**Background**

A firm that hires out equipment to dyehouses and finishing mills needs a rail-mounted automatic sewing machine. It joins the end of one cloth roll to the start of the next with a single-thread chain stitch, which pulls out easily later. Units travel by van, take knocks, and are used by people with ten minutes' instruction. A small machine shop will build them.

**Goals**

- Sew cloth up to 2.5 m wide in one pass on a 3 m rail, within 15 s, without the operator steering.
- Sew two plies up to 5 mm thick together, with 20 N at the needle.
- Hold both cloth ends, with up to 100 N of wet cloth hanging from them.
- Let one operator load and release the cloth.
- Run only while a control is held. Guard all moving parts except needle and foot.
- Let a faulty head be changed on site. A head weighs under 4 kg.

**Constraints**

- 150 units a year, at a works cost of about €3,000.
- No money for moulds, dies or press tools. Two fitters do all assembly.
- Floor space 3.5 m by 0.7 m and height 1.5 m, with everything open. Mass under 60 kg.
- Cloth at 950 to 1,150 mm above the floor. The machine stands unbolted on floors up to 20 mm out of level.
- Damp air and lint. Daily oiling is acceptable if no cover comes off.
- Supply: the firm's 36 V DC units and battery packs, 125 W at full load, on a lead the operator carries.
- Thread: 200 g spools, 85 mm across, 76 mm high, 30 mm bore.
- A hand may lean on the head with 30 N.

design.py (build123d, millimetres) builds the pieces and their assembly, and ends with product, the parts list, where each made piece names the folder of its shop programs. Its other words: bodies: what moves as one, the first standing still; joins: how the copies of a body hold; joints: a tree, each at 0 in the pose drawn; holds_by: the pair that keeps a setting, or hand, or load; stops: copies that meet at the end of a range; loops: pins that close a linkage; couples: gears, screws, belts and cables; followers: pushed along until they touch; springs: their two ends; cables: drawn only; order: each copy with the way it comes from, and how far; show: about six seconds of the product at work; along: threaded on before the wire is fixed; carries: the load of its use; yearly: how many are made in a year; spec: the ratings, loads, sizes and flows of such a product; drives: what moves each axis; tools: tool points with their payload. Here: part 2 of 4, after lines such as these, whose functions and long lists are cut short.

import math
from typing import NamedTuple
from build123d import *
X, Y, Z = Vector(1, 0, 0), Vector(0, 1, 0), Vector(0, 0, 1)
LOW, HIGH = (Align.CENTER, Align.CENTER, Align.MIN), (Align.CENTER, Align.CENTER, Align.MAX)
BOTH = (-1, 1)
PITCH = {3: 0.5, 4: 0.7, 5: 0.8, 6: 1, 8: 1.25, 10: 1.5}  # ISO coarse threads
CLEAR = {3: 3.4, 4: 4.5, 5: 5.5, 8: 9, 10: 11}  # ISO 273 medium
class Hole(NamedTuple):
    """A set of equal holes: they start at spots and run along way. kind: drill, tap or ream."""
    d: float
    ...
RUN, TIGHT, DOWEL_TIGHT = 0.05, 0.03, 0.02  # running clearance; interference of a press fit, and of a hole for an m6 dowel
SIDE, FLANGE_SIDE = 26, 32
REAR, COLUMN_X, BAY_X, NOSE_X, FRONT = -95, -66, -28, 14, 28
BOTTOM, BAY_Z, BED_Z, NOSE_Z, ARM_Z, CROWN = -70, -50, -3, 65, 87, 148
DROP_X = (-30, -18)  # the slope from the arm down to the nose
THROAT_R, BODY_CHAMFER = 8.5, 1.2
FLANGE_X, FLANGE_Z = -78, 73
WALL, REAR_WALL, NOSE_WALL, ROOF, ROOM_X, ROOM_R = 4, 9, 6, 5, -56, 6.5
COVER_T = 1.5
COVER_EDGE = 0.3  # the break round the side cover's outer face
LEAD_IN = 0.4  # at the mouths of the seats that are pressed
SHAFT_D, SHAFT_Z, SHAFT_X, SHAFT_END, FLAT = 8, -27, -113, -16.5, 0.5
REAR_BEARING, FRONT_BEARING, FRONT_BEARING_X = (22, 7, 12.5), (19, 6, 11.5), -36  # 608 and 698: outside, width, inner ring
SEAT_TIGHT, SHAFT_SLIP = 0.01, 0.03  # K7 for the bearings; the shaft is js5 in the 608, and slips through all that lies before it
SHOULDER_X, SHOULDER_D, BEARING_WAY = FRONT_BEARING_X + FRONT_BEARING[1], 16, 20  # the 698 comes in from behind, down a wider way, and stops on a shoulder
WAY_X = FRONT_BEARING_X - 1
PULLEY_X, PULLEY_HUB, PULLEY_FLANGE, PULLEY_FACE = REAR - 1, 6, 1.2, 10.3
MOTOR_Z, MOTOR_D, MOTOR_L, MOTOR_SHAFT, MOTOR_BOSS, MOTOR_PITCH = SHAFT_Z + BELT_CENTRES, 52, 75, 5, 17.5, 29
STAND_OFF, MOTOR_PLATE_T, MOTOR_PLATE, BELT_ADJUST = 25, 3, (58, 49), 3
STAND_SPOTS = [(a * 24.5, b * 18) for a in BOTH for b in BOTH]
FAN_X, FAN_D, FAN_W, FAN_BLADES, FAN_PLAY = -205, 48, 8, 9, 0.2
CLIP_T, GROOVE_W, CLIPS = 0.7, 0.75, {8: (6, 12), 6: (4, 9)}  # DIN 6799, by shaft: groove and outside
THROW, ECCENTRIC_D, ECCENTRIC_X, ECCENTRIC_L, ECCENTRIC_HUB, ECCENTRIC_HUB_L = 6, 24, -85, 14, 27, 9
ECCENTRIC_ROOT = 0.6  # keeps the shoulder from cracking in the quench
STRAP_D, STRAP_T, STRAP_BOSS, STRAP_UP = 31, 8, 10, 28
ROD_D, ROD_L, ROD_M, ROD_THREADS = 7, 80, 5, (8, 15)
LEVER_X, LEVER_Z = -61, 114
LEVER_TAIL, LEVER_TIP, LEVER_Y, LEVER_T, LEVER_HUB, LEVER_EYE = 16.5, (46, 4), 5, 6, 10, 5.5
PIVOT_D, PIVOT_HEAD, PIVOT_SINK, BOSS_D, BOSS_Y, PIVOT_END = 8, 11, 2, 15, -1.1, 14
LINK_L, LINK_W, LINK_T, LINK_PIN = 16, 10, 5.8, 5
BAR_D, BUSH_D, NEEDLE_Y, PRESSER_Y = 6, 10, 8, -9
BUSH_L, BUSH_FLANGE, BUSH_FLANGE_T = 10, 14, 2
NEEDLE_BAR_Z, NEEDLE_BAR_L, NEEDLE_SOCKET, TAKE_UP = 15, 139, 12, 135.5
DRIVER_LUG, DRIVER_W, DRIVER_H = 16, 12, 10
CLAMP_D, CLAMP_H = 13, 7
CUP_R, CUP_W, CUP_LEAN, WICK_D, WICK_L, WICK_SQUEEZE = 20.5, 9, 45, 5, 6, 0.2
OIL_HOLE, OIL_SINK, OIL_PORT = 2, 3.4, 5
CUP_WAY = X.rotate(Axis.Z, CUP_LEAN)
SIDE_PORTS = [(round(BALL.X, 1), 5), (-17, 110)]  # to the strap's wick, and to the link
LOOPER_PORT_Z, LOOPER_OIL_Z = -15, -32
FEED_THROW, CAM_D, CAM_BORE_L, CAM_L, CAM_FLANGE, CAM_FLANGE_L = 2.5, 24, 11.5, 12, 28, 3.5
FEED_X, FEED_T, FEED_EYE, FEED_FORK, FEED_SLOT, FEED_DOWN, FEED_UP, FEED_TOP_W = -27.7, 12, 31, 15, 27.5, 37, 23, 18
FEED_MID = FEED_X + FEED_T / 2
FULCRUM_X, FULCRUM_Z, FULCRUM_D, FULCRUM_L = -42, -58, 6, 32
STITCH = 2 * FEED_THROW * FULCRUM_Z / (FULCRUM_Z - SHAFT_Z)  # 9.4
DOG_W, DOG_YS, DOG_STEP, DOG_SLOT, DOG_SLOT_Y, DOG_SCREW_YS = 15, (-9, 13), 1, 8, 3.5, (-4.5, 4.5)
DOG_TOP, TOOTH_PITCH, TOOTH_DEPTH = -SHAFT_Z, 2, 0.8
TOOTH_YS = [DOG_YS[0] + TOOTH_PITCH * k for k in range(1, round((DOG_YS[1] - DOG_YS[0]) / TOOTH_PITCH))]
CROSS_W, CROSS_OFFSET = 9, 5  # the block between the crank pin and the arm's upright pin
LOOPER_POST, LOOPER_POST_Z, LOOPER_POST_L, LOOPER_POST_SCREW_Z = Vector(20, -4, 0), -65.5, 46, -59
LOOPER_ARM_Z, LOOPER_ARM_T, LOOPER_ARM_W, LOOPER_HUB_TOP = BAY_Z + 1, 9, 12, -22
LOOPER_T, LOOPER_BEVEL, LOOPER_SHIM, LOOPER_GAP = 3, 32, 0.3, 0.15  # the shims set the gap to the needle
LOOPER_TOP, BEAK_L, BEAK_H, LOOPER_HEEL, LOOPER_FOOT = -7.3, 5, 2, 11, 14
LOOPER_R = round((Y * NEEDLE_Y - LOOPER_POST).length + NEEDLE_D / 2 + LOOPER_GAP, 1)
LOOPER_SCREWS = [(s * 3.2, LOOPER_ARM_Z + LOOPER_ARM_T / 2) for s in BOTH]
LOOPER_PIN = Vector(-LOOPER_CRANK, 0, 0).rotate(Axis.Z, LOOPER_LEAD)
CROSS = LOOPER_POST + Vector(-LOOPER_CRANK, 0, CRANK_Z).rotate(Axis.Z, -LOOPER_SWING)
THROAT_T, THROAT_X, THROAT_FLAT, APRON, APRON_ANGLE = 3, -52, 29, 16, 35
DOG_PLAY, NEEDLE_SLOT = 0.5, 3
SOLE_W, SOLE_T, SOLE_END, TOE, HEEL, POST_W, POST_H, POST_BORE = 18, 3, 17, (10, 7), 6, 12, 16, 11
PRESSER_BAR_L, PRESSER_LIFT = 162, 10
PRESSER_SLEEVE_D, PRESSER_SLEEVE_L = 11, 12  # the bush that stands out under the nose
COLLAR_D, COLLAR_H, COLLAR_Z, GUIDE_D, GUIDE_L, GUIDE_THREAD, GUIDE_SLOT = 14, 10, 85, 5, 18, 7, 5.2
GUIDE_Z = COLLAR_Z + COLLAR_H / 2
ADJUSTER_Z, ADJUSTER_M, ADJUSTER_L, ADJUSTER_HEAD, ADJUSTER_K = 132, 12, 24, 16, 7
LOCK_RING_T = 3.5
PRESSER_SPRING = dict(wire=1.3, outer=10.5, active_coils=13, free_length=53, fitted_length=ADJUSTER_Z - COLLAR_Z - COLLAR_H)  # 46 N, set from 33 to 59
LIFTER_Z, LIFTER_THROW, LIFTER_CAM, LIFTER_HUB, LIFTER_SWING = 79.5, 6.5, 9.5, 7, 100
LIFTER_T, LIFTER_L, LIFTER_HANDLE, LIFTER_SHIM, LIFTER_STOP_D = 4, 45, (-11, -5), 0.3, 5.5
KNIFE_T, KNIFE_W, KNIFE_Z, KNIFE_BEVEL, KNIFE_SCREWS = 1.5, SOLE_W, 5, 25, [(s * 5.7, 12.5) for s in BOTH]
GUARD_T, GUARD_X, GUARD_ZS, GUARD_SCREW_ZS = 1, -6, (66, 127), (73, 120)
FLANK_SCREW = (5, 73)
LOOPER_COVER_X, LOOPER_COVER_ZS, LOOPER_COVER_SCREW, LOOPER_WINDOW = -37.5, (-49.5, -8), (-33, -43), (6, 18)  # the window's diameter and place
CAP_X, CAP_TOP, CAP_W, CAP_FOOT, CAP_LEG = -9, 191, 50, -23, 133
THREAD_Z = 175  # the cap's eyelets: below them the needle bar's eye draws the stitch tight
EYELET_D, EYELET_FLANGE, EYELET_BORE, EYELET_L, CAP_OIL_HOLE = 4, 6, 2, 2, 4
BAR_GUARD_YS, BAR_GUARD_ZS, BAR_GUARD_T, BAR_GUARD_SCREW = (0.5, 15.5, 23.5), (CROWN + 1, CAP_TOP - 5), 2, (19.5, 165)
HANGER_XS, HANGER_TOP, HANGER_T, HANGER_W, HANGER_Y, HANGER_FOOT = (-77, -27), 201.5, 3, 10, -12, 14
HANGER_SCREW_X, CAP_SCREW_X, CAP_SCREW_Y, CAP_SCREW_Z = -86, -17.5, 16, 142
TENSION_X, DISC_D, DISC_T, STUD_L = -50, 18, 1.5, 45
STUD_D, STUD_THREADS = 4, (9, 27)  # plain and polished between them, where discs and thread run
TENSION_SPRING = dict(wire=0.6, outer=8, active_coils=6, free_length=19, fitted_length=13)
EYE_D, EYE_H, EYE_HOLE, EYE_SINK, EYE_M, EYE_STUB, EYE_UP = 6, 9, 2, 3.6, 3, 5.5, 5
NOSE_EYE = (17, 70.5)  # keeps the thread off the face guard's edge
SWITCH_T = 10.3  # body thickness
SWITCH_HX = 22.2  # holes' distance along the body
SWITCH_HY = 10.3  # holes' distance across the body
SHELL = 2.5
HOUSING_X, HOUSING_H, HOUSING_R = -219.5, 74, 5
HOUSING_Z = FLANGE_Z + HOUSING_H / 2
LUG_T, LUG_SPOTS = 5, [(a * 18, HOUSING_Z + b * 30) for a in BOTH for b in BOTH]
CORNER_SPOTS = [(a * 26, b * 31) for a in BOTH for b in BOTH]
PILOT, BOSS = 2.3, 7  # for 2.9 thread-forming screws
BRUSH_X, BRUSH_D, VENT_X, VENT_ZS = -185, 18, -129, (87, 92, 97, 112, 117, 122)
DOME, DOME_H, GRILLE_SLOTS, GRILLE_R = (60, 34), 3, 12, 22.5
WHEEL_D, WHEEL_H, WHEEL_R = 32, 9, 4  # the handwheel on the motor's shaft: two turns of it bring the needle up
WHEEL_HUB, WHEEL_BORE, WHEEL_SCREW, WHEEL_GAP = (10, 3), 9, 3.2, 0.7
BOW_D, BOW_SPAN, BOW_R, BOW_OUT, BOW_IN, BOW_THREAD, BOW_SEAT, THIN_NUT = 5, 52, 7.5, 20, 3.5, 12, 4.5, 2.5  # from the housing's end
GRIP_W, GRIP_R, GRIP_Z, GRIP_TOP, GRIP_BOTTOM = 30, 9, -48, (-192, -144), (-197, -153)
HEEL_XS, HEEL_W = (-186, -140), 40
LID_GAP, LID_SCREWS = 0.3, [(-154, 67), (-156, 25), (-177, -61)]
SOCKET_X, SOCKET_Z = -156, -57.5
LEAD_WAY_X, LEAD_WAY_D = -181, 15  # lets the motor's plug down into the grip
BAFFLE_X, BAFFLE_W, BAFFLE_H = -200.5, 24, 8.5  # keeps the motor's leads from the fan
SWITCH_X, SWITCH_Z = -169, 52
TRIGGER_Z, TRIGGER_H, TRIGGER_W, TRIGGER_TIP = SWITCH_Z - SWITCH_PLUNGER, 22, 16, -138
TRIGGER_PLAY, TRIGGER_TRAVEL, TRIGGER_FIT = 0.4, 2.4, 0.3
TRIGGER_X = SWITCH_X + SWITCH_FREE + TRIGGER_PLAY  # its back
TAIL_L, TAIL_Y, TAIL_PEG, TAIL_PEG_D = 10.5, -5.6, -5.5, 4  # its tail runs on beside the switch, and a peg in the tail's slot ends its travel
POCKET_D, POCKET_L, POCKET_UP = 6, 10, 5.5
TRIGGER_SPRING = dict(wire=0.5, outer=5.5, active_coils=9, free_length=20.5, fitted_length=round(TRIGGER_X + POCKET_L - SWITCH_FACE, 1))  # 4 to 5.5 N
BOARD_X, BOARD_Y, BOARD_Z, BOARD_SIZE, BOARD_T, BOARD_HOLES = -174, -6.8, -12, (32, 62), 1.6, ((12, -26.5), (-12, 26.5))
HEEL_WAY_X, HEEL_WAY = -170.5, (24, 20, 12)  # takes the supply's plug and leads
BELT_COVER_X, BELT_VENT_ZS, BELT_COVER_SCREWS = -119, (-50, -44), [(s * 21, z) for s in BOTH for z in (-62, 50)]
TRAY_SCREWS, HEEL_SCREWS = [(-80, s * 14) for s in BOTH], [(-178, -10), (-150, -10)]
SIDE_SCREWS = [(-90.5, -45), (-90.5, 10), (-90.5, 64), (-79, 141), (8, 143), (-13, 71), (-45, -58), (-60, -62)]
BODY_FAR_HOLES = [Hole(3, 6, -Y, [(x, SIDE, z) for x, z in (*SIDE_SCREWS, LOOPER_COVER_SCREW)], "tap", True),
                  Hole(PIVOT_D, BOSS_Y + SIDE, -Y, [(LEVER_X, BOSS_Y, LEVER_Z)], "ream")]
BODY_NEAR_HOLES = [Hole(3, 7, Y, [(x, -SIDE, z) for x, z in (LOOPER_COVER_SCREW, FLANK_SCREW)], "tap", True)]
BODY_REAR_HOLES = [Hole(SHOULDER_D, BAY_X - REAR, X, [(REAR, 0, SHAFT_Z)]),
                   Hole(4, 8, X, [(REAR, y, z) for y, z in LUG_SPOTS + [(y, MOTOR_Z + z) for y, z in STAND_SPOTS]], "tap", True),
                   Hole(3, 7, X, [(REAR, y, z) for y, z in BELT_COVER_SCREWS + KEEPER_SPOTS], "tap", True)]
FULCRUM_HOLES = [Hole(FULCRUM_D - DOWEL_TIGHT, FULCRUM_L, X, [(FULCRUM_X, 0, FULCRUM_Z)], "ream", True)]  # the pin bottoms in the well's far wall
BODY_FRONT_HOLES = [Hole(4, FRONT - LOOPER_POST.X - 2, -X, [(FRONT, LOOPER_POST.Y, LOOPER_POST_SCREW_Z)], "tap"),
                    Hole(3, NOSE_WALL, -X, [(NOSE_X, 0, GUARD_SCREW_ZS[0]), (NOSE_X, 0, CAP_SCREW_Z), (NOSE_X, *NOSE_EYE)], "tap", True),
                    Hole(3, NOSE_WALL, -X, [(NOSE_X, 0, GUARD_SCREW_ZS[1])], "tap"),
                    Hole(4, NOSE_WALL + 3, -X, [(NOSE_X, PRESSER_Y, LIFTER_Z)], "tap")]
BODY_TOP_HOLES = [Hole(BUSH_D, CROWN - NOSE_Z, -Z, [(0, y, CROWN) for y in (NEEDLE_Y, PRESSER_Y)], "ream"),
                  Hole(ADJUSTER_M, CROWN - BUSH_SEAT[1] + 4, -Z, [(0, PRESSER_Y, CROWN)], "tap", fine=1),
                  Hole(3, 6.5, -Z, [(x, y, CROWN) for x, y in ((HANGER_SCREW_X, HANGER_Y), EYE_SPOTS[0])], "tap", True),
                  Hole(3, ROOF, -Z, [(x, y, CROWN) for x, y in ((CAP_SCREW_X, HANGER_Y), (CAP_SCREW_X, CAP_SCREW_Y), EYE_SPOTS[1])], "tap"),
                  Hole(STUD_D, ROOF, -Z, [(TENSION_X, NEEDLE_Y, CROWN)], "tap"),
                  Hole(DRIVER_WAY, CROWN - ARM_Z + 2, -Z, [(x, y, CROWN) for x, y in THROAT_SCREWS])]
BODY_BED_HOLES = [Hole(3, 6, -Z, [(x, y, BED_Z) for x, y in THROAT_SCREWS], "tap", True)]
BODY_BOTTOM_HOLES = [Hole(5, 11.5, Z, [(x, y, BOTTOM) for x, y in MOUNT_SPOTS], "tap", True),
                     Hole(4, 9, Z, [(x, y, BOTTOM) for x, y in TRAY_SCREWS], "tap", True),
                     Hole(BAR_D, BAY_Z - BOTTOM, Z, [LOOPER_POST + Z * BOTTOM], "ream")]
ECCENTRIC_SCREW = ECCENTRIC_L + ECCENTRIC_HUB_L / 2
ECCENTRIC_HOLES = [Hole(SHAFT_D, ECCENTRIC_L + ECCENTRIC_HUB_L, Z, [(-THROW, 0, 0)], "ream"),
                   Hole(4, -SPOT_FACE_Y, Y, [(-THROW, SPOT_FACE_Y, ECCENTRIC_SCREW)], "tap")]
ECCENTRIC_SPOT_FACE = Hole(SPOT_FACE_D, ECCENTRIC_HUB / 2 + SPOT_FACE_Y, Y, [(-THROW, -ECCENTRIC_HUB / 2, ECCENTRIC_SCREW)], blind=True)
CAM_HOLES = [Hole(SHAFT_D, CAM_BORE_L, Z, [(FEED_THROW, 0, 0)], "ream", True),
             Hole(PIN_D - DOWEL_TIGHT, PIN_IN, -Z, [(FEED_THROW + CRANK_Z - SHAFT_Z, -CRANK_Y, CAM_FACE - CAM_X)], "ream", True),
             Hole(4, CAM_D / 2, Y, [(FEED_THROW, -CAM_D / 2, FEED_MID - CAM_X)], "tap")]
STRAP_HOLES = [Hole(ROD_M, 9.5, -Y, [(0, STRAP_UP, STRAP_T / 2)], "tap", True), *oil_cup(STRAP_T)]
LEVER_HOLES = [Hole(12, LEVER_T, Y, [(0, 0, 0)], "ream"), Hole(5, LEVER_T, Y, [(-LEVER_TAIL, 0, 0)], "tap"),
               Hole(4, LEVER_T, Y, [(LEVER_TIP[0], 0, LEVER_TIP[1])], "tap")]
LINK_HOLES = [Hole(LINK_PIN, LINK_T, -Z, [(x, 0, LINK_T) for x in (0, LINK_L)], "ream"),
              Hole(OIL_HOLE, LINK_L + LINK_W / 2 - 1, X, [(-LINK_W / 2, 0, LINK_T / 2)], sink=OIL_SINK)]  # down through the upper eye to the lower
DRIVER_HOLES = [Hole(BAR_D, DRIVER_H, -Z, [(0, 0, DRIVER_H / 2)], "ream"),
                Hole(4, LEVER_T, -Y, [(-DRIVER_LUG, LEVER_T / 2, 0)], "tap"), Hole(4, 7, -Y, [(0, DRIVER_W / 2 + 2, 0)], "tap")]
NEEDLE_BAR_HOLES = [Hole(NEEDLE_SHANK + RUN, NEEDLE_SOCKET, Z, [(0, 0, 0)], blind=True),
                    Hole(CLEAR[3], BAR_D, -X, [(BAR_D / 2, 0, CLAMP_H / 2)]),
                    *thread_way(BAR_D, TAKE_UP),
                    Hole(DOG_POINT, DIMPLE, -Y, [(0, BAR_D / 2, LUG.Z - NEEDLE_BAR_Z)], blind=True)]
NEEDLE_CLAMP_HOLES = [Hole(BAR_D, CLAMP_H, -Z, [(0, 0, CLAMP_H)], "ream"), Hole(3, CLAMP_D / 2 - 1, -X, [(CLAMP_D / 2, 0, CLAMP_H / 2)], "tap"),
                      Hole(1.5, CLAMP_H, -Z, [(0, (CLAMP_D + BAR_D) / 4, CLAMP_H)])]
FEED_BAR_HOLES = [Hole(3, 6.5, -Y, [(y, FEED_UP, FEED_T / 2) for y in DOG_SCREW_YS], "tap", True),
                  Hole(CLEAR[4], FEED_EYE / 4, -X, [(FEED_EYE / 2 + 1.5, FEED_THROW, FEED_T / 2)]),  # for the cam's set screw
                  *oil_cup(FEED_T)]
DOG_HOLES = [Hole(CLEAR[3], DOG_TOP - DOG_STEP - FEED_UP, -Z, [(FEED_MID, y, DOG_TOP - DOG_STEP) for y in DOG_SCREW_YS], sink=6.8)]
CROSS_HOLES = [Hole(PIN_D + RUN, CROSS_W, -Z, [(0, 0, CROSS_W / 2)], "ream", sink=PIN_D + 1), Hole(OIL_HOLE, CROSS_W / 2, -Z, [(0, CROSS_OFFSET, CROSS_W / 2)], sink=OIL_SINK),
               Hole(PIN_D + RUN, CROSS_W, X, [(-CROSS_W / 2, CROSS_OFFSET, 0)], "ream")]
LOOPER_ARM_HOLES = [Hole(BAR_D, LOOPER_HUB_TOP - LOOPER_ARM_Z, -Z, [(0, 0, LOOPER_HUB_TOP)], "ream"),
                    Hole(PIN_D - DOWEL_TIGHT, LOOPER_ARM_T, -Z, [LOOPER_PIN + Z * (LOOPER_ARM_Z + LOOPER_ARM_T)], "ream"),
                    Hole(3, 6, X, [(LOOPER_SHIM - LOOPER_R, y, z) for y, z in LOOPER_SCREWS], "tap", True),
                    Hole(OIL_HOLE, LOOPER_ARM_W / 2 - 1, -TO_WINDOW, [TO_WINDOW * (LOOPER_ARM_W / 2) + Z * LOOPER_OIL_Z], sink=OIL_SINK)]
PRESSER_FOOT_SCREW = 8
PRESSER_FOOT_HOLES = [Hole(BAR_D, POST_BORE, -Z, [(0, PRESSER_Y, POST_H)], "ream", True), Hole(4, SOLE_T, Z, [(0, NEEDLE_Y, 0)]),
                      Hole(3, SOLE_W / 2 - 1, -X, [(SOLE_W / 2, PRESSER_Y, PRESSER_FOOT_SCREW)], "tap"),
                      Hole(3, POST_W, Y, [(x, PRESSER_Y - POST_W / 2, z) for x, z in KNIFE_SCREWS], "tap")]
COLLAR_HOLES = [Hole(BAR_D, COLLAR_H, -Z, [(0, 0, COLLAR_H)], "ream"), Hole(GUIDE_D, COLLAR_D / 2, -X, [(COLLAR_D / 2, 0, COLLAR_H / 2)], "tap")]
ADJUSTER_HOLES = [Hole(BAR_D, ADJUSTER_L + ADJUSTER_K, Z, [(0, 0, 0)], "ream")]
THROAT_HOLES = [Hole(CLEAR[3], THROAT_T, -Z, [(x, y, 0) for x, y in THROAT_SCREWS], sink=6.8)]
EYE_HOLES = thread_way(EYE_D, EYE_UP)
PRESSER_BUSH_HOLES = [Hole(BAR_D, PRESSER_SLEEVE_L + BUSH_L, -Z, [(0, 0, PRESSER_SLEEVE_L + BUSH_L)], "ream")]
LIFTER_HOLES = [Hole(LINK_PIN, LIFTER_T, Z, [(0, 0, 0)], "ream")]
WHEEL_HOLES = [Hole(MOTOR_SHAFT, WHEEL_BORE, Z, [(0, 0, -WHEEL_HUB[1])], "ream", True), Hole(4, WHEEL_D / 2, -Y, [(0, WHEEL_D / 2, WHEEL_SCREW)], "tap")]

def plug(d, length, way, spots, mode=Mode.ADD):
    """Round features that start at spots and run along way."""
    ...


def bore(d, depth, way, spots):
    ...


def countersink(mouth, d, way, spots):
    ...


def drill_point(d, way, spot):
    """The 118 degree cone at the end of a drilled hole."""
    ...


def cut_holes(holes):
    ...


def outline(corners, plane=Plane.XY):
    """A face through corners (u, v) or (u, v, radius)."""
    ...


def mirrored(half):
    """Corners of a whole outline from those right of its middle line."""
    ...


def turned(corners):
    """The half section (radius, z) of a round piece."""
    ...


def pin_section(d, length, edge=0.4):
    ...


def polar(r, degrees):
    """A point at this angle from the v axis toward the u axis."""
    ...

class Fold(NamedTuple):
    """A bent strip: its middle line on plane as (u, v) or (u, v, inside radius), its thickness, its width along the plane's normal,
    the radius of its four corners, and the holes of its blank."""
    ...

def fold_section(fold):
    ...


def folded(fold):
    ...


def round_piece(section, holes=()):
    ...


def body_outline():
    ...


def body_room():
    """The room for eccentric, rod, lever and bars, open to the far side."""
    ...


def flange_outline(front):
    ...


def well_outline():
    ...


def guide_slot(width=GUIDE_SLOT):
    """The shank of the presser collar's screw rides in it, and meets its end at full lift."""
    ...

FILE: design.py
def make_head_body():
    with BuildPart() as body:
        extrude(body_outline(), amount=SIDE, both=True)
        near = body.faces().sort_by(Axis.Y)[0].edges()
        chamfer([e for e in near if e.center().X > REAR + 1 and e.center().Z < CROWN - 1], BODY_CHAMFER)
        extrude(flange_outline(FLANGE_X), amount=FLANGE_SIDE, dir=-Y)
        extrude(flange_outline(REAR + REAR_WALL), amount=FLANGE_SIDE, dir=Y)
        extrude(Pos(0, WALL - SIDE, 0) * body_room(), amount=2 * FLANGE_SIDE, dir=Y, mode=Mode.SUBTRACT)
        plug(BOSS_D, BOSS_Y + SIDE - WALL, -Y, [(LEVER_X, BOSS_Y, LEVER_Z)])
        extrude(Pos(0, 0, BOTTOM) * well_outline(), amount=BAY_Z + THROAT_R - BOTTOM, dir=Z, mode=Mode.SUBTRACT)
        extrude(guide_slot(), amount=NOSE_WALL + 0.5, dir=-X, mode=Mode.SUBTRACT)
        bore(REAR_BEARING[0] - SEAT_TIGHT, REAR_BEARING[1], X, [(REAR, 0, SHAFT_Z)])
        countersink(REAR_BEARING[0] + 2 * LEAD_IN, REAR_BEARING[0] - 1, X, [(REAR, 0, SHAFT_Z)])
        bore(FRONT_BEARING[0] - SEAT_TIGHT, SHOULDER_X - REAR, X, [(REAR, 0, SHAFT_Z)])
        bore(BEARING_WAY, WAY_X - REAR, X, [(REAR, 0, SHAFT_Z)])
        drill_point(BEARING_WAY, X, (WAY_X, 0, SHAFT_Z))  # leads the 698 in
        bore(BUSH_FLANGE + 0.5, BUSH_FLANGE_T, -Z, [(0, NEEDLE_Y, CROWN)])
        countersink(BUSH_D + 2 * LEAD_IN, BUSH_D - 1, -Z, [(0, NEEDLE_Y, CROWN - BUSH_FLANGE_T)])
        bore(FULCRUM_D + 1, FULCRUM_X - REAR, X, [(REAR, 0, FULCRUM_Z)])  # the fulcrum pin's way in
        drill_point(FULCRUM_D + 1, X, (FULCRUM_X, 0, FULCRUM_Z))
        bore(PIVOT_HEAD + 1, PIVOT_SINK, Y, [(LEVER_X, -SIDE, LEVER_Z)])
        countersink(PIVOT_D + 2 * LEAD_IN, PIVOT_D - 1, Y, [(LEVER_X, PIVOT_SINK - SIDE, LEVER_Z)])
        cut_holes(BODY_FAR_HOLES + BODY_NEAR_HOLES + BODY_REAR_HOLES + BODY_FRONT_HOLES + BODY_TOP_HOLES + BODY_BED_HOLES + BODY_BOTTOM_HOLES + FULCRUM_HOLES)
    return body.part


def side_cover_outline():
    rim, flange, guard = 0.5, REAR + REAR_WALL + 0.5, GUARD_X - 0.5
    return outline([(REAR + rim, BOTTOM + rim, 2), (LOOPER_COVER_X - 1, BOTTOM + rim, 2), (LOOPER_COVER_X - 1, BED_Z - 11, 2),
                    (THROAT_X - rim, BED_Z - 11, 2), (THROAT_X - rim, BED_Z - 1, 2), (COLUMN_X - rim, BED_Z - 1, THROAT_R + rim),
                    (COLUMN_X - rim, ARM_Z + rim, THROAT_R + rim), (DROP_X[0] + rim, ARM_Z + rim, THROAT_R + rim), (DROP_X[1] + rim, NOSE_Z + rim, 4), (guard, NOSE_Z + rim, 2),
                    (guard, GUARD_ZS[1] + rim, 1), (NOSE_X - rim, GUARD_ZS[1] + rim, 2), (NOSE_X - rim, CROWN - rim, 2), (flange, CROWN - rim, 2),
                    (flange, FLANGE_Z - rim, 4), (REAR + rim, FLANGE_Z - rim, 2)], Plane.XZ)


def side_cover_blank():
    with BuildPart() as cover:
        extrude(side_cover_outline(), amount=COVER_T, dir=Y)
        bore(CLEAR[3], COVER_T, Y, [(x, 0, z) for x, z in SIDE_SCREWS])
        bore(OIL_PORT, COVER_T, Y, [(x, 0, z) for x, z in SIDE_PORTS])
    return cover.part


def make_side_cover():
    with BuildPart() as cover:
        add(side_cover_blank())
        chamfer(cover.faces().sort_by(Axis.Y)[-1].outer_wire().edges(), COVER_EDGE)
    return cover.part


# ---------------------------------------------------------------- Main shaft and needle drive
MAIN_SHAFT_L, MAIN_GROOVE = SHAFT_END - SHAFT_X, REAR + REAR_BEARING[1] - SHAFT_X
SET_SCREW_XS = (PULLEY_X - PULLEY_HUB / 2, ECCENTRIC_X + ECCENTRIC_SCREW, FEED_MID)
FLAT_L = 6


def groove(d, z):
    """A clip's groove in a shaft along z."""
    core = CLIPS[d][0]
    revolve(turned([(core / 2, z), (d, z), (d, z + GROOVE_W), (core / 2, z + GROOVE_W)]), Axis.Z, mode=Mode.SUBTRACT)


def flats(d, zs):
    """Seats for set screws on a shaft along z; they face -y."""
    with Locations(*[(0, FLAT - d / 2, z) for z in zs]):
        Box(d, d, FLAT_L, align=(Align.CENTER, Align.MAX, Align.CENTER), mode=Mode.SUBTRACT)


def make_main_shaft():
    with BuildPart() as shaft:
        revolve(turned(stepped_section(SHAFT_D, MAIN_GROOVE, SHAFT_D - SHAFT_SLIP, MAIN_SHAFT_L - MAIN_GROOVE)), Axis.Z)
        groove(SHAFT_D, MAIN_GROOVE)
        flats(SHAFT_D, [x - SHAFT_X for x in SET_SCREW_XS])
    return shaft.part


def stepped_section(d1, l1, d2, l2, root=0, edge=0.4):
    return [(0, 0), (d1 / 2 - edge, 0), (d1 / 2, edge), (d1 / 2, l1, root), (d2 / 2, l1), (d2 / 2, l1 + l2 - edge), (d2 / 2 - edge, l1 + l2), (0, l1 + l2)]


ECCENTRIC_SECTION = stepped_section(ECCENTRIC_D - RUN, ECCENTRIC_L, ECCENTRIC_HUB, ECCENTRIC_HUB_L, ECCENTRIC_ROOT)
CAM_SECTION = stepped_section(CAM_D - RUN, CAM_L, CAM_FLANGE, CAM_FLANGE_L)


def make_needle_eccentric():
    return round_piece(ECCENTRIC_SECTION, [ECCENTRIC_SPOT_FACE, *ECCENTRIC_HOLES])


def make_feed_cam():
    return round_piece(CAM_SECTION, CAM_HOLES)


def cup_shoulder(ring, neck):
    """Carries the oil cup: it leaves the ring on a tangent and slopes up into the neck."""
    mouth, along = CUP_WAY * CUP_R, CUP_WAY.rotate(Axis.Z, 90)
    corner, end = mouth - along * (CUP_W / 2), mouth + along * ((neck / 2 - 1 - mouth.X) / along.X)
    tangent = (corner.normalized() * (ring / 2)).rotate(Axis.Z, -math.degrees(math.acos(ring / 2 / corner.length)))
    return outline([(0, 0), (tangent.X, tangent.Y), (corner.X, corner.Y, 2), (end.X, end.Y)])


def neck_root(sketch, neck):
    """The inside corner where the cup's shoulder meets the neck."""
    return min((v for v in sketch.vertices() if abs(v.X - neck / 2) < 1e-3 and v.Y > 1), key=lambda v: v.Y)


def strap_outline():
    shoulder = cup_shoulder(STRAP_D, STRAP_BOSS)
    with BuildSketch() as strap:
        Circle(STRAP_D / 2)
        Rectangle(STRAP_BOSS, STRAP_UP, align=(Align.CENTER, Align.MIN))
        add(shoulder)
        fillet([neck_root(strap, STRAP_BOSS), *[v for v in strap.vertices() if v.X < 0 and 1 < v.Y < STRAP_D / 2]], 6)
    return strap.face()


def make_eccentric_strap():
    with BuildPart() as strap:
        extrude(strap_outline(), amount=STRAP_T)
        bore(ECCENTRIC_D, STRAP_T, Z, [(0, 0, 0)])
        cut_holes(STRAP_HOLES)
        drill_point(WICK_D, -CUP_WAY, CUP_WAY * (CUP_R - WICK_L) + Z * (STRAP_T / 2))
    return strap.part


def stub(m, shoulder, length):
    """A threaded stub from its shoulder to its tip, with a relief; length is negative if it points down."""
    way, root, edge = math.copysign(1, length), m / 2 - 0.7 * PITCH[m], 0.7 * PITCH[m]
    relief = shoulder + way * max(2 * PITCH[m], 1.2)
    return [(root, shoulder), (root, relief), (m / 2, relief), (m / 2, shoulder + length - way * edge), (root, shoulder + length), (0, shoulder + length)]


ROD_SECTION = [*stub(ROD_M, 0, -ROD_THREADS[0])[::-1], (ROD_D / 2, 0), (ROD_D / 2, ROD_L), *stub(ROD_M, ROD_L, ROD_THREADS[1])]


def make_connecting_rod():
    return round_piece(ROD_SECTION)


def lever_outline():
    """Tail, hub and tip, joined by their common tangents."""
    with BuildSketch(Plane.XZ) as lever:
        Circle(LEVER_HUB)
        for centre in ((-LEVER_TAIL, 0), LEVER_TIP):
            with Locations(centre):
                Circle(LEVER_EYE)
            way, lean = 90 - math.degrees(math.atan2(centre[1], centre[0])), math.degrees(math.acos((LEVER_HUB - LEVER_EYE) / math.hypot(*centre)))
            eye = lambda s: tuple(c + e for c, e in zip(centre, polar(LEVER_EYE, way + s * lean)))
            Polygon(polar(LEVER_HUB, way + lean), eye(1), eye(-1), polar(LEVER_HUB, way - lean), align=None)
    return lever.sketch.face()


def make_needle_lever():
    with BuildPart() as lever:
        extrude(lever_outline(), amount=LEVER_T, dir=Y)
        cut_holes(LEVER_HOLES)
    return lever.part


PIVOT_SEAT, PIVOT_L, PIVOT_GROOVE = BOSS_Y + SIDE - 0.3, PIVOT_END + SIDE, LEVER_Y + LEVER_T + 0.1 + SIDE
PIVOT_SECTION = [(0, 0), (PIVOT_HEAD / 2, 0), (PIVOT_HEAD / 2, PIVOT_SINK), ((PIVOT_D + TIGHT) / 2, PIVOT_SINK), ((PIVOT_D + TIGHT) / 2, PIVOT_SEAT),
                 ((PIVOT_D - RUN) / 2, PIVOT_SEAT), ((PIVOT_D - RUN) / 2, PIVOT_L - 0.5), (PIVOT_D / 2 - 0.5, PIVOT_L), (0, PIVOT_L)]


def make_lever_pivot():
    with BuildPart() as pivot:
        revolve(turned(PIVOT_SECTION), Axis.Z)
        groove(PIVOT_D, PIVOT_GROOVE)
    return pivot.part


def link_outline():
    with BuildSketch() as link:
        with Locations((LINK_L / 2, 0)):
            SlotCenterToCenter(LINK_L, LINK_W)
    return link.face()


def make_needle_link():
    with BuildPart() as link:
        extrude(link_outline(), amount=LINK_T)
        cut_holes(LINK_HOLES)
    return link.part


def driver_outline():
    half, lug, end = DRIVER_W / 2, LEVER_T / 2, -DRIVER_LUG - 5
    return outline([(half, -half, 2), (half, half + 2, 2), (-half, half + 2, 1), (-half, lug, 2.2), (end, lug), (end, -lug), (-half - 3, -lug, 2.2), (-half, -half, 1)])


def make_bar_driver():
    with BuildPart() as driver:
        extrude(driver_outline(), amount=DRIVER_H / 2, both=True)
        cut_holes(DRIVER_HOLES)
    return driver.part


def make_needle_bar():
    return round_piece(pin_section(BAR_D - RUN, NEEDLE_BAR_L), NEEDLE_BAR_HOLES)


def make_needle_clamp():
    return round_piece(pin_section(CLAMP_D, CLAMP_H), NEEDLE_CLAMP_HOLES)


# ---------------------------------------------------------------- Feed and looper
def feed_bar_outline():
    shoulder = cup_shoulder(FEED_EYE, FEED_TOP_W)
    with BuildSketch() as bar:
        Circle(FEED_EYE / 2)
        Rectangle(FEED_TOP_W, FEED_UP, align=(Align.CENTER, Align.MIN))
        Rectangle(FEED_FORK, FEED_DOWN, align=(Align.CENTER, Align.MAX))
        add(shoulder)
        fillet([v for v in bar.vertices() if 1 < abs(v.Y) < FEED_EYE / 2 and v.X < FEED_TOP_W / 2], 5)
        fillet(neck_root(bar, FEED_TOP_W), 3)
        with Locations((0, -FEED_SLOT - 10)):
            SlotCenterToCenter(20, FULCRUM_D + RUN, rotation=90, mode=Mode.SUBTRACT)
        fillet(bar.vertices().group_by(Axis.Y)[0] + bar.vertices().group_by(Axis.Y)[-1], 1)
    return bar.face()


def make_feed_bar():
    with BuildPart() as bar:
        extrude(feed_bar_outline(), amount=FEED_T)
        bore(CAM_D, FEED_T, Z, [(0, 0, 0)])
        cut_holes(FEED_BAR_HOLES)
        drill_point(WICK_D, -CUP_WAY, CUP_WAY * (CUP_R - WICK_L) + Z * (FEED_T / 2))
    return bar.part


def dog_plan(back):
    """Two rows of teeth, joined behind the needle; the arm reaches back to the feed bar."""
    block = outline([(x, DOG_YS[s > 0]) for s in BOTH for x in (back, DOG_W / 2)[::s]])
    with BuildSketch() as plan:
        add(block)
        with Locations((0, DOG_SLOT_Y + 10)):
            SlotCenterToCenter(20, DOG_SLOT, rotation=90, mode=Mode.SUBTRACT)
    return plan.face()


def make_feed_dog():
    gaps = [outline([(y, DOG_TOP - TOOTH_DEPTH), (y + TOOTH_DEPTH, DOG_TOP), (y - TOOTH_DEPTH, DOG_TOP)], Plane.YZ) for y in TOOTH_YS]
    with BuildPart() as dog:
        extrude(Pos(0, 0, FEED_UP) * dog_plan(FEED_X), amount=DOG_TOP - DOG_STEP - FEED_UP, dir=Z)
        extrude(Pos(0, 0, DOG_TOP) * dog_plan(-DOG_W / 2), amount=DOG_STEP, dir=-Z)
        extrude(gaps, amount=DOG_W, both=True, mode=Mode.SUBTRACT)
        cut_holes(DOG_HOLES)
    return dog.part


def cross_outline():
    return outline(mirrored([(CROSS_W / 2, CROSS_OFFSET + CROSS_W / 2, 1), (CROSS_W / 2, -CROSS_W / 2, 1)]))


def make_cross_block():
    """It rides up and down the looper arm's pin, and to and fro on the crank pin."""
    with BuildPart() as block:
        extrude(cross_outline(), amount=CROSS_W / 2, both=True)
        cut_holes(CROSS_HOLES)
    return block.part


def looper_arm_outline():
    """Hub, pin's eye and the looper's seat, joined by tangents."""
    corner = Vector(LOOPER_SHIM - LOOPER_R, -LOOPER_ARM_W / 2, 0)
    reach = corner - LOOPER_PIN
    tangent = LOOPER_PIN + (reach.normalized() * (LOOPER_ARM_W / 2)).rotate(Axis.Z, math.degrees(math.acos(LOOPER_ARM_W / 2 / reach.length)))
    with BuildSketch() as arm:
        SlotCenterPoint(LOOPER_PIN / 2, LOOPER_PIN, LOOPER_ARM_W)
        Rectangle(-corner.X, LOOPER_ARM_W, align=(Align.MAX, Align.CENTER))
        Polygon(corner, tangent, LOOPER_PIN, (0, 0), align=None)
    return arm.face()


def make_looper_arm():
    with BuildPart() as arm:
        extrude(Pos(0, 0, LOOPER_ARM_Z) * looper_arm_outline(), amount=LOOPER_ARM_T, dir=Z)
        plug(LOOPER_ARM_W, LOOPER_HUB_TOP - LOOPER_ARM_Z, Z, [(0, 0, LOOPER_ARM_Z)])
        cut_holes(LOOPER_ARM_HOLES)
    return arm.part


def looper_blank():
    """Its x runs back from the point, and its y is the head's height."""
    top, foot, half = LOOPER_TOP, LOOPER_ARM_Z, LOOPER_FOOT / 2
    side = outline([(0, top - 0.9), (0, top - 0.3), (1.5, top, 3), (LOOPER_HEEL, top, 3), (half, foot, 1), (-half, foot, 1), (-half, foot + LOOPER_ARM_T, 5),
                    (BEAK_L, top - 8, 5), (BEAK_L, top - BEAK_H, 0.8)])
    with BuildPart() as blank:
        extrude(side, amount=LOOPER_T, dir=Z)
        bore(CLEAR[3], LOOPER_T, Z, [(u, v, 0) for u, v in LOOPER_SCREWS])
    return blank.part


BEAK_YS = (LOOPER_TOP - BEAK_H - 2, LOOPER_TOP + 1)


def make_looper():
    """The beak is flat toward the needle; its bevelled outer face spreads the loop."""
    bevel = outline([(0, 0), (LOOPER_T / math.tan(math.radians(LOOPER_BEVEL)), LOOPER_T), (0, LOOPER_T)], Plane.XZ)
    with BuildPart() as looper:
        add(looper_blank())
        extrude(Pos(0, BEAK_YS[0], 0) * bevel, amount=BEAK_YS[1] - BEAK_YS[0], dir=Y, mode=Mode.SUBTRACT)
    return looper.part


LOOPER_GROOVE, LOOPER_FLAT = LOOPER_HUB_TOP + RUN - LOOPER_POST_Z, LOOPER_POST_SCREW_Z - LOOPER_POST_Z


def make_looper_post():
    with BuildPart() as post:
        revolve(turned(pin_section(BAR_D - RUN, LOOPER_POST_L)), Axis.Z)
        groove(BAR_D, LOOPER_GROOVE)
        flats(BAR_D, [LOOPER_FLAT])
    return post.part


APRON_END = polar(APRON, 90 + APRON_ANGLE)
THROAT_PLATE = Fold(Plane.YZ.offset(THROAT_X), [(-THROAT_FLAT - APRON_END[0], APRON_END[1] - THROAT_T / 2), (-THROAT_FLAT, -THROAT_T / 2, THROAT_T), (THROAT_FLAT, -THROAT_T / 2, THROAT_T),
                                                (THROAT_FLAT + APRON_END[0], APRON_END[1] - THROAT_T / 2)], THROAT_T, FRONT - THROAT_X, 5, [])


def dog_window():
    """The needle's slot lies in a tongue between the dog's rows, and is open to the rear to let the chain out."""
    reach = STITCH / 2 + DOG_PLAY
    with BuildSketch() as window:
        with Locations(((FEED_X + DOG_W / 2) / 2, sum(DOG_YS) / 2)):
            Rectangle(DOG_W / 2 - FEED_X + 2 * DOG_PLAY, DOG_YS[1] - DOG_YS[0] + 2 * reach)
        with Locations((0, DOG_SLOT_Y + reach + 10)):
            SlotCenterToCenter(20, DOG_SLOT - 2 * DOG_PLAY, rotation=90, mode=Mode.SUBTRACT)
        with Locations((0, NEEDLE_Y - 5)):
            SlotCenterToCenter(10, NEEDLE_SLOT, rotation=90)
        fillet(window.vertices().sort_by_distance((0, DOG_SLOT_Y, 0))[:2], 0.5)
    return window.face()


def make_throat_plate():
    """Its aprons lead the cloth on and off."""
    with BuildPart() as plate:
        add(folded(THROAT_PLATE))
        extrude(dog_window(), amount=THROAT_T, dir=-Z, mode=Mode.SUBTRACT)
        cut_holes(THROAT_HOLES)
    return plate.part


# ---------------------------------------------------------------- Presser
def presser_foot_outline():
    back, front, ball = PRESSER_Y - POST_W / 2, PRESSER_Y + POST_W / 2, SOLE_END
    return outline([(back - HEEL, 0, 2), (ball, 0, 10), (ball + TOE[0], TOE[1], 1), (ball + TOE[0] - 1.7, TOE[1] + 2.4, 1), (ball - 1, SOLE_T, 7), (front, SOLE_T, 2.2),
                    (front, POST_H, 1), (back, POST_H), (back, SOLE_T, 2.2), (back - HEEL, SOLE_T, 0.5)], Plane.YZ)


def make_presser_foot():
    with BuildPart() as foot:
        extrude(presser_foot_outline(), amount=SOLE_W / 2, both=True)
        cut_holes(PRESSER_FOOT_HOLES)
    return foot.part


PRESSER_BAR_Z = POST_H - POST_BORE
PRESSER_FLATS = [z - PRESSER_BAR_Z for z in (PRESSER_FOOT_SCREW, GUIDE_Z)]


def make_presser_bar():
    """Two flats in one plane clock the foot to the collar's screw."""
    with BuildPart() as bar:
        revolve(turned(pin_section(BAR_D - RUN, PRESSER_BAR_L)), Axis.Z)
        flats(BAR_D, PRESSER_FLATS)
    return bar.part


def make_presser_bush():
    return round_piece(stepped_section(PRESSER_SLEEVE_D, PRESSER_SLEEVE_L, BUSH_D + TIGHT, BUSH_L), PRESSER_BUSH_HOLES)


def lifter_outline():
    """About its pivot, as it lies with the foot down. The guard's lower screw stops it under the cam, and at full swing under the handle."""
    stop = Vector(-PRESSER_Y, GUARD_SCREW_ZS[0] - LIFTER_Z, 0)
    rest, heel = (stop.rotate(Axis.Z, -turn).Y + LIFTER_STOP_D / 2 for turn in (0, LIFTER_SWING))
    back, front = LIFTER_HANDLE
    handle = outline([(back, heel, 2), (0, heel), (0, 0), (front, 0), (front, LIFTER_L, 2.5), (back, LIFTER_L, 2.5)])
    with BuildSketch() as lifter:
        with Locations((LIFTER_THROW, 0)):
            Circle(LIFTER_CAM)
        with Locations((0, rest)):
            Rectangle(LIFTER_L, LIFTER_L, align=(Align.CENTER, Align.MAX), mode=Mode.SUBTRACT)
        Circle(LIFTER_HUB)
        add(handle)
        fillet(lifter.vertices().sort_by_distance((front, LIFTER_HUB - 2, 0))[0], 2)
    return lifter.face()


def make_presser_lifter():
    with BuildPart() as lifter:
        extrude(lifter_outline(), amount=LIFTER_T, dir=Z)
        cut_holes(LIFTER_HOLES)
    return lifter.part


def make_presser_collar():
    return round_piece(pin_section(COLLAR_D, COLLAR_H), COLLAR_HOLES)


ADJUSTER_ROOT, ADJUSTER_RELIEF = ADJUSTER_M / 2 - 0.7, 2
ADJUSTER_SECTION = [(0, 0), (ADJUSTER_ROOT, 0), (ADJUSTER_M / 2, 0.7), (ADJUSTER_M / 2, ADJUSTER_L - ADJUSTER_RELIEF), (ADJUSTER_ROOT, ADJUSTER_L - ADJUSTER_RELIEF), (ADJUSTER_ROOT, ADJUSTER_L),
                    (ADJUSTER_HEAD / 2, ADJUSTER_L), (ADJUSTER_HEAD / 2, ADJUSTER_L + ADJUSTER_K), (0, ADJUSTER_L + ADJUSTER_K)]


def make_presser_screw():
    return round_piece(ADJUSTER_SECTION, ADJUSTER_HOLES)

LOCK_RING_HOLES = [Hole(ADJUSTER_M, LOCK_RING_T, -Z, [(0, 0, LOCK_RING_T)], "tap", fine=1)]


def make_lock_ring():
    return round_piece(pin_section(ADJUSTER_HEAD + 1, LOCK_RING_T, 0.3), LOCK_RING_HOLES)


def coil(spring):
    with BuildPart() as tube:
        Cylinder(spring["outer"] / 2, spring["fitted_length"], align=LOW)
        Cylinder(spring["outer"] / 2 - spring["wire"], spring["fitted_length"], align=LOW, mode=Mode.SUBTRACT)
    return tube.part


def make_presser_spring():
    return coil(PRESSER_SPRING)


KNIFE_H = POST_H - KNIFE_Z


def knife_blank():
    with BuildPart() as blank:
        extrude(outline(mirrored([(KNIFE_W / 2, KNIFE_H + 1, 2), (KNIFE_W / 2, 0)])), amount=KNIFE_T)
        bore(CLEAR[3], KNIFE_T, Z, [(x, z - KNIFE_Z, 0) for x, z in KNIFE_SCREWS])
    return blank.part


def make_chain_knife():
    """It faces down onto the foot's heel, which keeps cloth and fingers from it; the chain is drawn into the gap and lifted."""
    bevel = outline([(0, 0), (KNIFE_T / math.tan(math.radians(KNIFE_BEVEL)), KNIFE_T), (0, KNIFE_T)], Plane.YZ)
    with BuildPart() as knife:
        add(knife_blank())
        extrude(bevel, amount=KNIFE_W, both=True, mode=Mode.SUBTRACT)
    return knife.part


# ---------------------------------------------------------------- Guards, hanger and thread guides
def guard_fold(back, side, front, zs, corner, holes):
    side, front = side + GUARD_T / 2, front + GUARD_T / 2
    return Fold(Plane.XY.offset(zs[0]), [(back, -side), (front, -side, GUARD_T), (front, side, GUARD_T), (back, side)], GUARD_T, zs[1] - zs[0], corner, holes)


FACE_GUARD = guard_fold(GUARD_X, SIDE + GUARD_T, NOSE_X, GUARD_ZS, 5,
                        [Hole(CLEAR[3], GUARD_T, X, [(NOSE_X, *NOSE_EYE), *[(NOSE_X, 0, z) for z in GUARD_SCREW_ZS]]), Hole(CLEAR[5], GUARD_T, X, [(NOSE_X, PRESSER_Y, LIFTER_Z)]),
                         Hole(CLEAR[3], GUARD_T, -Y, [(FLANK_SCREW[0], -SIDE - GUARD_T, FLANK_SCREW[1])])])
GUARD_SLOT = GUIDE_SLOT + 1
LOOPER_COVER = guard_fold(LOOPER_COVER_X, SIDE, FRONT - GUARD_T, LOOPER_COVER_ZS, 2,
                          [Hole(CLEAR[3], GUARD_T, s * Y, [(LOOPER_COVER_SCREW[0], s * SIDE, LOOPER_COVER_SCREW[1])]) for s in BOTH]
                          + [Hole(OIL_PORT, GUARD_T, Y, [(round(x, 1), SIDE, LOOPER_PORT_Z) for x in (FEED_MID, CROSS.X)]),
                             Hole(LOOPER_WINDOW[0], GUARD_T, -Y, [(LOOPER_WINDOW[1], -SIDE, LOOPER_OIL_Z)])])
BAR_CAP = Fold(Plane.XZ.offset(-CAP_W / 2), [(CAP_FOOT, CROWN + COVER_T / 2), (CAP_X - COVER_T / 2, CROWN + COVER_T / 2, COVER_T), (CAP_X - COVER_T / 2, CAP_TOP - COVER_T / 2, 3),
                                             (NOSE_X + COVER_T / 2, CAP_TOP - COVER_T / 2, 3), (NOSE_X + COVER_T / 2, CAP_LEG)], COVER_T, CAP_W, 3,
               [Hole(CLEAR[3], COVER_T, Z, [(CAP_SCREW_X, y, CROWN) for y in (HANGER_Y, CAP_SCREW_Y)]),
                Hole(CLEAR[3], COVER_T, X, [(NOSE_X, 0, CAP_SCREW_Z), (NOSE_X, *BAR_GUARD_SCREW)]),
                Hole(EYELET_D + 0.1, COVER_T, X, [(x, NEEDLE_Y, THREAD_Z) for x in (CAP_X - COVER_T, NOSE_X)]),
                Hole(CAP_OIL_HOLE, COVER_T, -Z, [(0, y, CAP_TOP) for y in (NEEDLE_Y, PRESSER_Y)])])
HANGER_R = (HANGER_XS[1] - HANGER_XS[0]) / 2 - 1.5 * HANGER_T
HANGER = Fold(Plane.XZ.offset(-HANGER_Y - HANGER_W / 2),
              [(HANGER_XS[0] - HANGER_FOOT, CROWN + HANGER_T / 2), (HANGER_XS[0], CROWN + HANGER_T / 2, HANGER_T), (HANGER_XS[0], HANGER_TOP, HANGER_R), (HANGER_XS[1], HANGER_TOP, HANGER_R),
               (HANGER_XS[1], CROWN + COVER_T + HANGER_T / 2, HANGER_T), (HANGER_XS[1] + HANGER_FOOT, CROWN + COVER_T + HANGER_T / 2)], HANGER_T, HANGER_W, 0,
              [Hole(CLEAR[3], HANGER_T, Z, [(HANGER_SCREW_X, HANGER_Y, CROWN), (CAP_SCREW_X, HANGER_Y, CROWN + COVER_T)])])


def make_face_guard():
    with BuildPart() as guard:
        add(folded(FACE_GUARD))
        extrude(guide_slot(GUARD_SLOT), amount=GUARD_T, dir=X, mode=Mode.SUBTRACT)
    return guard.part


def make_looper_cover():
    return folded(LOOPER_COVER)


def make_bar_cap():
    return folded(BAR_CAP)


def make_bar_guard():
    """It shuts both ends of the cap round the needle bar. The take-up eye is threaded with a wire, when it stands level with the eyelets."""
    (near, inner, far), back, web = BAR_GUARD_YS, CAP_X + 0.3, NOSE_X - BAR_GUARD_T
    plan = outline([(back, near), (NOSE_X, near), (NOSE_X, far), (back, far), (back, far - BAR_GUARD_T), (web - 8, far - BAR_GUARD_T), (web - 8, inner), (web, inner),
                    (web, near + BAR_GUARD_T), (back, near + BAR_GUARD_T)], Plane.XY.offset(BAR_GUARD_ZS[0]))
    with BuildPart() as guard:
        extrude(plan, amount=BAR_GUARD_ZS[1] - BAR_GUARD_ZS[0], dir=Z)
        bore(EYELET_FLANGE, BAR_GUARD_T, -X, [(NOSE_X, NEEDLE_Y, THREAD_Z)])
        bore(PILOT, BAR_GUARD_T + 8, -X, [(NOSE_X, *BAR_GUARD_SCREW)])
    return guard.part


def make_hanger():
    with BuildPart() as hanger:
        extrude(fold_section(HANGER), amount=HANGER_W)
        cut_holes(HANGER.holes)
    return hanger.part


DISC_SECTION = [(0, 0), (DISC_D / 2, 0), (DISC_D / 2, DISC_T - 1), (DISC_D / 2 - 3, DISC_T), (0, DISC_T)]
DISC_HOLES = [Hole(4.2, DISC_T, -Z, [(0, 0, DISC_T)])]
EYE_SECTION = [*stub(EYE_M, 0, -EYE_STUB)[::-1], (EYE_D / 2, 0), (EYE_D / 2, EYE_H), (0, EYE_H)]


def make_tension_stud():
    with BuildPart() as stud:
        Cylinder(STUD_D / 2, STUD_L, align=LOW)
    return stud.part


def make_tension_disc():
    return round_piece(DISC_SECTION, DISC_HOLES)


def make_tension_spring():
    return coil(TENSION_SPRING)


def make_thread_eye():
    return round_piece(EYE_SECTION, EYE_HOLES)


# ---------------------------------------------------------------- Motor mount, housing and grip
def make_motor_plate():
    """Its slots let the motor rise to tighten the belt."""
    with BuildPart() as plate:
        with BuildSketch():
            RectangleRounded(*MOTOR_PLATE, 3)
            Circle(MOTOR_BOSS / 2 + 0.1, mode=Mode.SUBTRACT)
            with GridLocations(MOTOR_PITCH, 1, 2, 1):
                Circle(CLEAR[4] / 2, mode=Mode.SUBTRACT)
            with Locations(*STAND_SPOTS):
                SlotCenterToCenter(BELT_ADJUST, CLEAR[4], rotation=90, mode=Mode.SUBTRACT)
        extrude(amount=MOTOR_PLATE_T)
    return plate.part


def motor_shaft_section(d=MOTOR_SHAFT):
    with BuildSketch() as section:
        Circle(d / 2)
        with Locations((0, FLAT - d / 2)):
            Rectangle(d, d, align=(Align.CENTER, Align.MAX), mode=Mode.SUBTRACT)
    return section.face()


def make_motor_fan():
    with BuildPart() as fan:
        Cylinder(7, FAN_W, align=LOW)
        with Locations(*[Rot(0, 0, 360 / FAN_BLADES * k) * Pos(6, 0, FAN_W / 2) * Rot(50, 0, 0) for k in range(FAN_BLADES)]):
            Box(FAN_D / 2 - 6.5, FAN_W, 1.4, align=(Align.MIN, Align.CENTER, Align.CENTER))
        extrude(motor_shaft_section(MOTOR_SHAFT + FAN_PLAY), amount=FAN_W, mode=Mode.SUBTRACT)
    return fan.part


def grip_body(inset):
    """The raked grip and its heel; with an inset, the room inside them."""
    with BuildPart() as grip:
        for z, (back, front) in ((FLANGE_Z + 2 * inset, GRIP_TOP), (GRIP_Z + inset, GRIP_BOTTOM)):
            with BuildSketch(Plane.XY.offset(z)):
                with Locations(((back + front) / 2, 0)):
                    RectangleRounded(front - back - 2 * inset, GRIP_W - 2 * inset, GRIP_R - inset)
        loft()
        with BuildSketch(Plane.XY.offset(BOTTOM + inset)):
            with Locations((sum(HEEL_XS) / 2, 0)):
                RectangleRounded(HEEL_XS[1] - HEEL_XS[0] - 2 * inset, HEEL_W - 2 * inset, 5 - inset)
        extrude(amount=GRIP_Z + 3 - BOTTOM - 2 * inset)
        if inset:  # the leads' way from the heel up
            with Locations((HEEL_WAY_X, 0, GRIP_Z)):
                Box(*HEEL_WAY)
    return grip.part


def grip_shell():
    """Both halves of the grip, with the trigger's guide and the posts for the lid's screws."""
    outer, tail_end = grip_body(0), TRIGGER_X - TAIL_L - TRIGGER_TRAVEL
    with BuildPart() as fittings:
        with Locations((TRIGGER_X - TRIGGER_TRAVEL, 0, TRIGGER_Z)):
            Box(20, GRIP_W - SHELL, TRIGGER_H + 6, align=(Align.MIN, Align.CENTER, Align.CENTER))
        with Locations((tail_end, TAIL_Y, TRIGGER_Z)):
            Box(20, (GRIP_W - SHELL) / 2 + TAIL_Y, TRIGGER_H + 6, align=(Align.MIN, Align.MAX, Align.CENTER))
        plug(BOSS + 1, HEEL_W, Y, [(x, -HEEL_W / 2, z) for x, z in LID_SCREWS])
        plug(BOSS, 10, Z, [(x, y, BOTTOM) for x, y in HEEL_SCREWS])
        add(outer, mode=Mode.INTERSECT)
    with BuildPart() as shell:
        add(outer)
        add(grip_body(SHELL), mode=Mode.SUBTRACT)
        add(fittings.part)
        with Locations((tail_end - 1, 0, TRIGGER_Z)):
            Box(40, TRIGGER_W + 2 * TRIGGER_FIT, TRIGGER_H + 2 * TRIGGER_FIT, align=(Align.MIN, Align.CENTER, Align.CENTER), mode=Mode.SUBTRACT)
        plug(TAIL_PEG_D, TRIGGER_W / 2 + 1 + TAIL_Y, -Y, [(TRIGGER_X + TAIL_PEG, TAIL_Y, TRIGGER_Z)])
    return shell.part


SWITCH_SPOTS = [(SWITCH_X - s * SWITCH_HY / 2, SWITCH_Z - s * SWITCH_HX / 2) for s in BOTH]
BOARD_SPOTS = [(BOARD_X + u, BOARD_Z - v) for u, v in BOARD_HOLES]
LID_SEAT = 4


def housing_section(inset):
    with BuildSketch(Plane.YZ) as section:
        RectangleRounded(2 * (FLANGE_SIDE - inset), HOUSING_H - 2 * inset, HOUSING_R - inset)
    return section.sketch.face()


def make_motor_housing():
    """The tube round the motor, in one with the near half of the grip."""
    rear, length = Pos(HOUSING_X, 0, HOUSING_Z), REAR - HOUSING_X
    grip = split(grip_shell(), Plane.XZ, Keep.TOP)
    with BuildPart() as housing:
        extrude(rear * housing_section(0), amount=length)
        extrude(rear * housing_section(SHELL), amount=length, mode=Mode.SUBTRACT)
        plug(BOSS + 1, 12, X, [(HOUSING_X, y, HOUSING_Z + z) for y, z in CORNER_SPOTS])
        with Locations(*[(REAR - LUG_T / 2, y, z + math.copysign(0.5, z - HOUSING_Z)) for y, z in LUG_SPOTS]):
            Box(LUG_T, 10, 10)
        with Locations((BELT_COVER_X + SHELL, 0, FLANGE_Z)):  # the belt's way
            Box(40, 25, 3 * SHELL, align=(Align.MIN, Align.CENTER, Align.CENTER), mode=Mode.SUBTRACT)
        bore(LEAD_WAY_D, SHELL, Z, [(LEAD_WAY_X, 0, FLANGE_Z)])
        with Locations((BAFFLE_X, 0, FLANGE_Z + SHELL)):
            Box(SHELL, BAFFLE_W, BAFFLE_H, align=LOW)
        for s in BOTH:
            with BuildSketch(Plane((0, s * FLANGE_SIDE, 0), x_dir=X, z_dir=-Y)):
                with Locations(*[(VENT_X, z) for z in VENT_ZS]):
                    SlotOverall(10, 2.5)
            extrude(amount=SHELL, both=True, mode=Mode.SUBTRACT)
            with BuildSketch(Plane((BRUSH_X, s * FLANGE_SIDE, HOUSING_Z), z_dir=Y)):  # the ring over each brush cap
                Circle(BRUSH_D / 2)
                Circle(BRUSH_D / 2 - 1.5, mode=Mode.SUBTRACT)
            extrude(amount=0.8, both=True, mode=Mode.SUBTRACT)
        add(grip)
        for spots, face in ((SWITCH_SPOTS, -SWITCH_T / 2), (BOARD_SPOTS, BOARD_Y)):
            plug(BOSS - 1, face + GRIP_W / 2 - 2, -Y, [(x, face, z) for x, z in spots])
            bore(PILOT, min(face + GRIP_W / 2 - 1.2, 7), -Y, [(x, face, z) for x, z in spots])
        bore(PILOT, 10, -Y, [(x, 0, z) for x, z in LID_SCREWS])
        bore(PILOT, 8.5, Z, [(x, y, BOTTOM) for x, y in HEEL_SCREWS])
        bore(PILOT, 12, X, [(HOUSING_X, y, HOUSING_Z + z) for y, z in CORNER_SPOTS])
        bore(CLEAR[4], LUG_T, -X, [(REAR, y, z) for y, z in LUG_SPOTS])
    return housing.part


def make_grip_lid():
    with BuildPart() as lid:
        add(grip_shell())
        split(bisect_by=Plane.XZ, keep=Keep.BOTTOM)
        split(bisect_by=Plane.XY.offset(FLANGE_Z - LID_GAP), keep=Keep.BOTTOM)
        bore(3.2, LID_SEAT, Y, [(x, 0, z) for x, z in LID_SCREWS])
        bore(6, HEEL_W, Y, [(x, LID_SEAT, z) for x, z in LID_SCREWS])
        bore(16.2, 2 * SHELL, -Y, [(SOCKET_X, HEEL_W / 2, SOCKET_Z)])
    return lid.part


def trigger_outline():
    tip = TRIGGER_TIP - TRIGGER_X
    return outline([(-TAIL_L, -TRIGGER_H / 2, 1), (tip, -TRIGGER_H / 2, 4), (tip, TRIGGER_H / 2, 4), (-TAIL_L, TRIGGER_H / 2, 1)], Plane.XZ)


def tail_slot():
    with BuildSketch(Plane.XZ) as slot:
        with Locations((TAIL_PEG + TRIGGER_TRAVEL / 2, 0)):
            SlotOverall(TAIL_PEG_D + TRIGGER_TRAVEL, TAIL_PEG_D + 2 * TRIGGER_FIT)
    return slot.sketch.face()


def make_trigger():
    with BuildPart() as trigger:
        extrude(trigger_outline(), amount=TRIGGER_W / 2, both=True)
        with Locations((0, TAIL_Y, 0)):
            Box(2 * TAIL_L, TRIGGER_W, 2 * TRIGGER_H, align=(Align.MAX, Align.MIN, Align.CENTER), mode=Mode.SUBTRACT)
        extrude(tail_slot(), amount=TRIGGER_W, dir=-Y, mode=Mode.SUBTRACT)
        bore(POCKET_D, POCKET_L, X, [(0, 0, POCKET_UP)])
    return trigger.part


def make_trigger_spring():
    return coil(TRIGGER_SPRING)


BOW_SPOTS = [(0, s * BOW_SPAN / 2, 0) for s in BOTH]


def make_end_cover():
    with BuildPart() as cover:
        with BuildSketch():
            RectangleRounded(2 * FLANGE_SIDE, HOUSING_H, HOUSING_R)
        extrude(amount=SHELL)
        chamfer(cover.edges().group_by(Axis.Z)[-1], 0.8)
        with Locations((0, 0, SHELL)):
            Cone(DOME[0] / 2, DOME[1] / 2, DOME_H, align=LOW)
        with BuildSketch():  # the spigot in the housing
            Circle(FLANGE_SIDE - SHELL - 0.3)
            Circle(FLANGE_SIDE - SHELL - 1.8, mode=Mode.SUBTRACT)
        extrude(amount=-2)
        with BuildSketch():
            with Locations(*[Rot(0, 0, turn) * Pos(GRILLE_R, 0) for turn in range(0, 360, 360 // GRILLE_SLOTS) if turn % 180 != 90]):
                SlotOverall(9.5, 4)
        extrude(amount=SHELL + DOME_H, mode=Mode.SUBTRACT)
        bore(WHEEL_HUB[0] + BELT_ADJUST + 2, SHELL + DOME_H, Z, [(0, 0, 0)])  # the hub moves with the motor as the belt is tightened
        plug(10, BOW_SEAT, Z, BOW_SPOTS)
        bore(13, 2, -Z, BOW_SPOTS)
        bore(CLEAR[BOW_D], BOW_SEAT, Z, BOW_SPOTS)
        bore(3.2, SHELL + DOME_H, Z, [(u, v, 0) for u, v in CORNER_SPOTS])
    return cover.part


def make_guard_bow():
    """It takes the knocks that would hit the handwheel."""
    with BuildPart() as bow:
        with BuildLine():
            FilletPolyline(*[(0, s * BOW_SPAN / 2, z) for s, z in ((-1, -BOW_IN), (-1, BOW_OUT), (1, BOW_OUT), (1, -BOW_IN))], radius=BOW_R)
        with BuildSketch(Plane((0, -BOW_SPAN / 2, -BOW_IN))):
            Circle(BOW_D / 2)
        sweep()
    return bow.part


WHEEL_SECTION = [(0, -WHEEL_HUB[1]), (WHEEL_HUB[0] / 2, -WHEEL_HUB[1]), (WHEEL_HUB[0] / 2, 0), (WHEEL_D / 2, 0), (WHEEL_D / 2, WHEEL_H, WHEEL_R), (0, WHEEL_H)]


def make_handwheel():
    """Smooth, as it runs with the motor; 8 N at its rim give the head's full torque."""
    return round_piece(WHEEL_SECTION, WHEEL_HOLES)
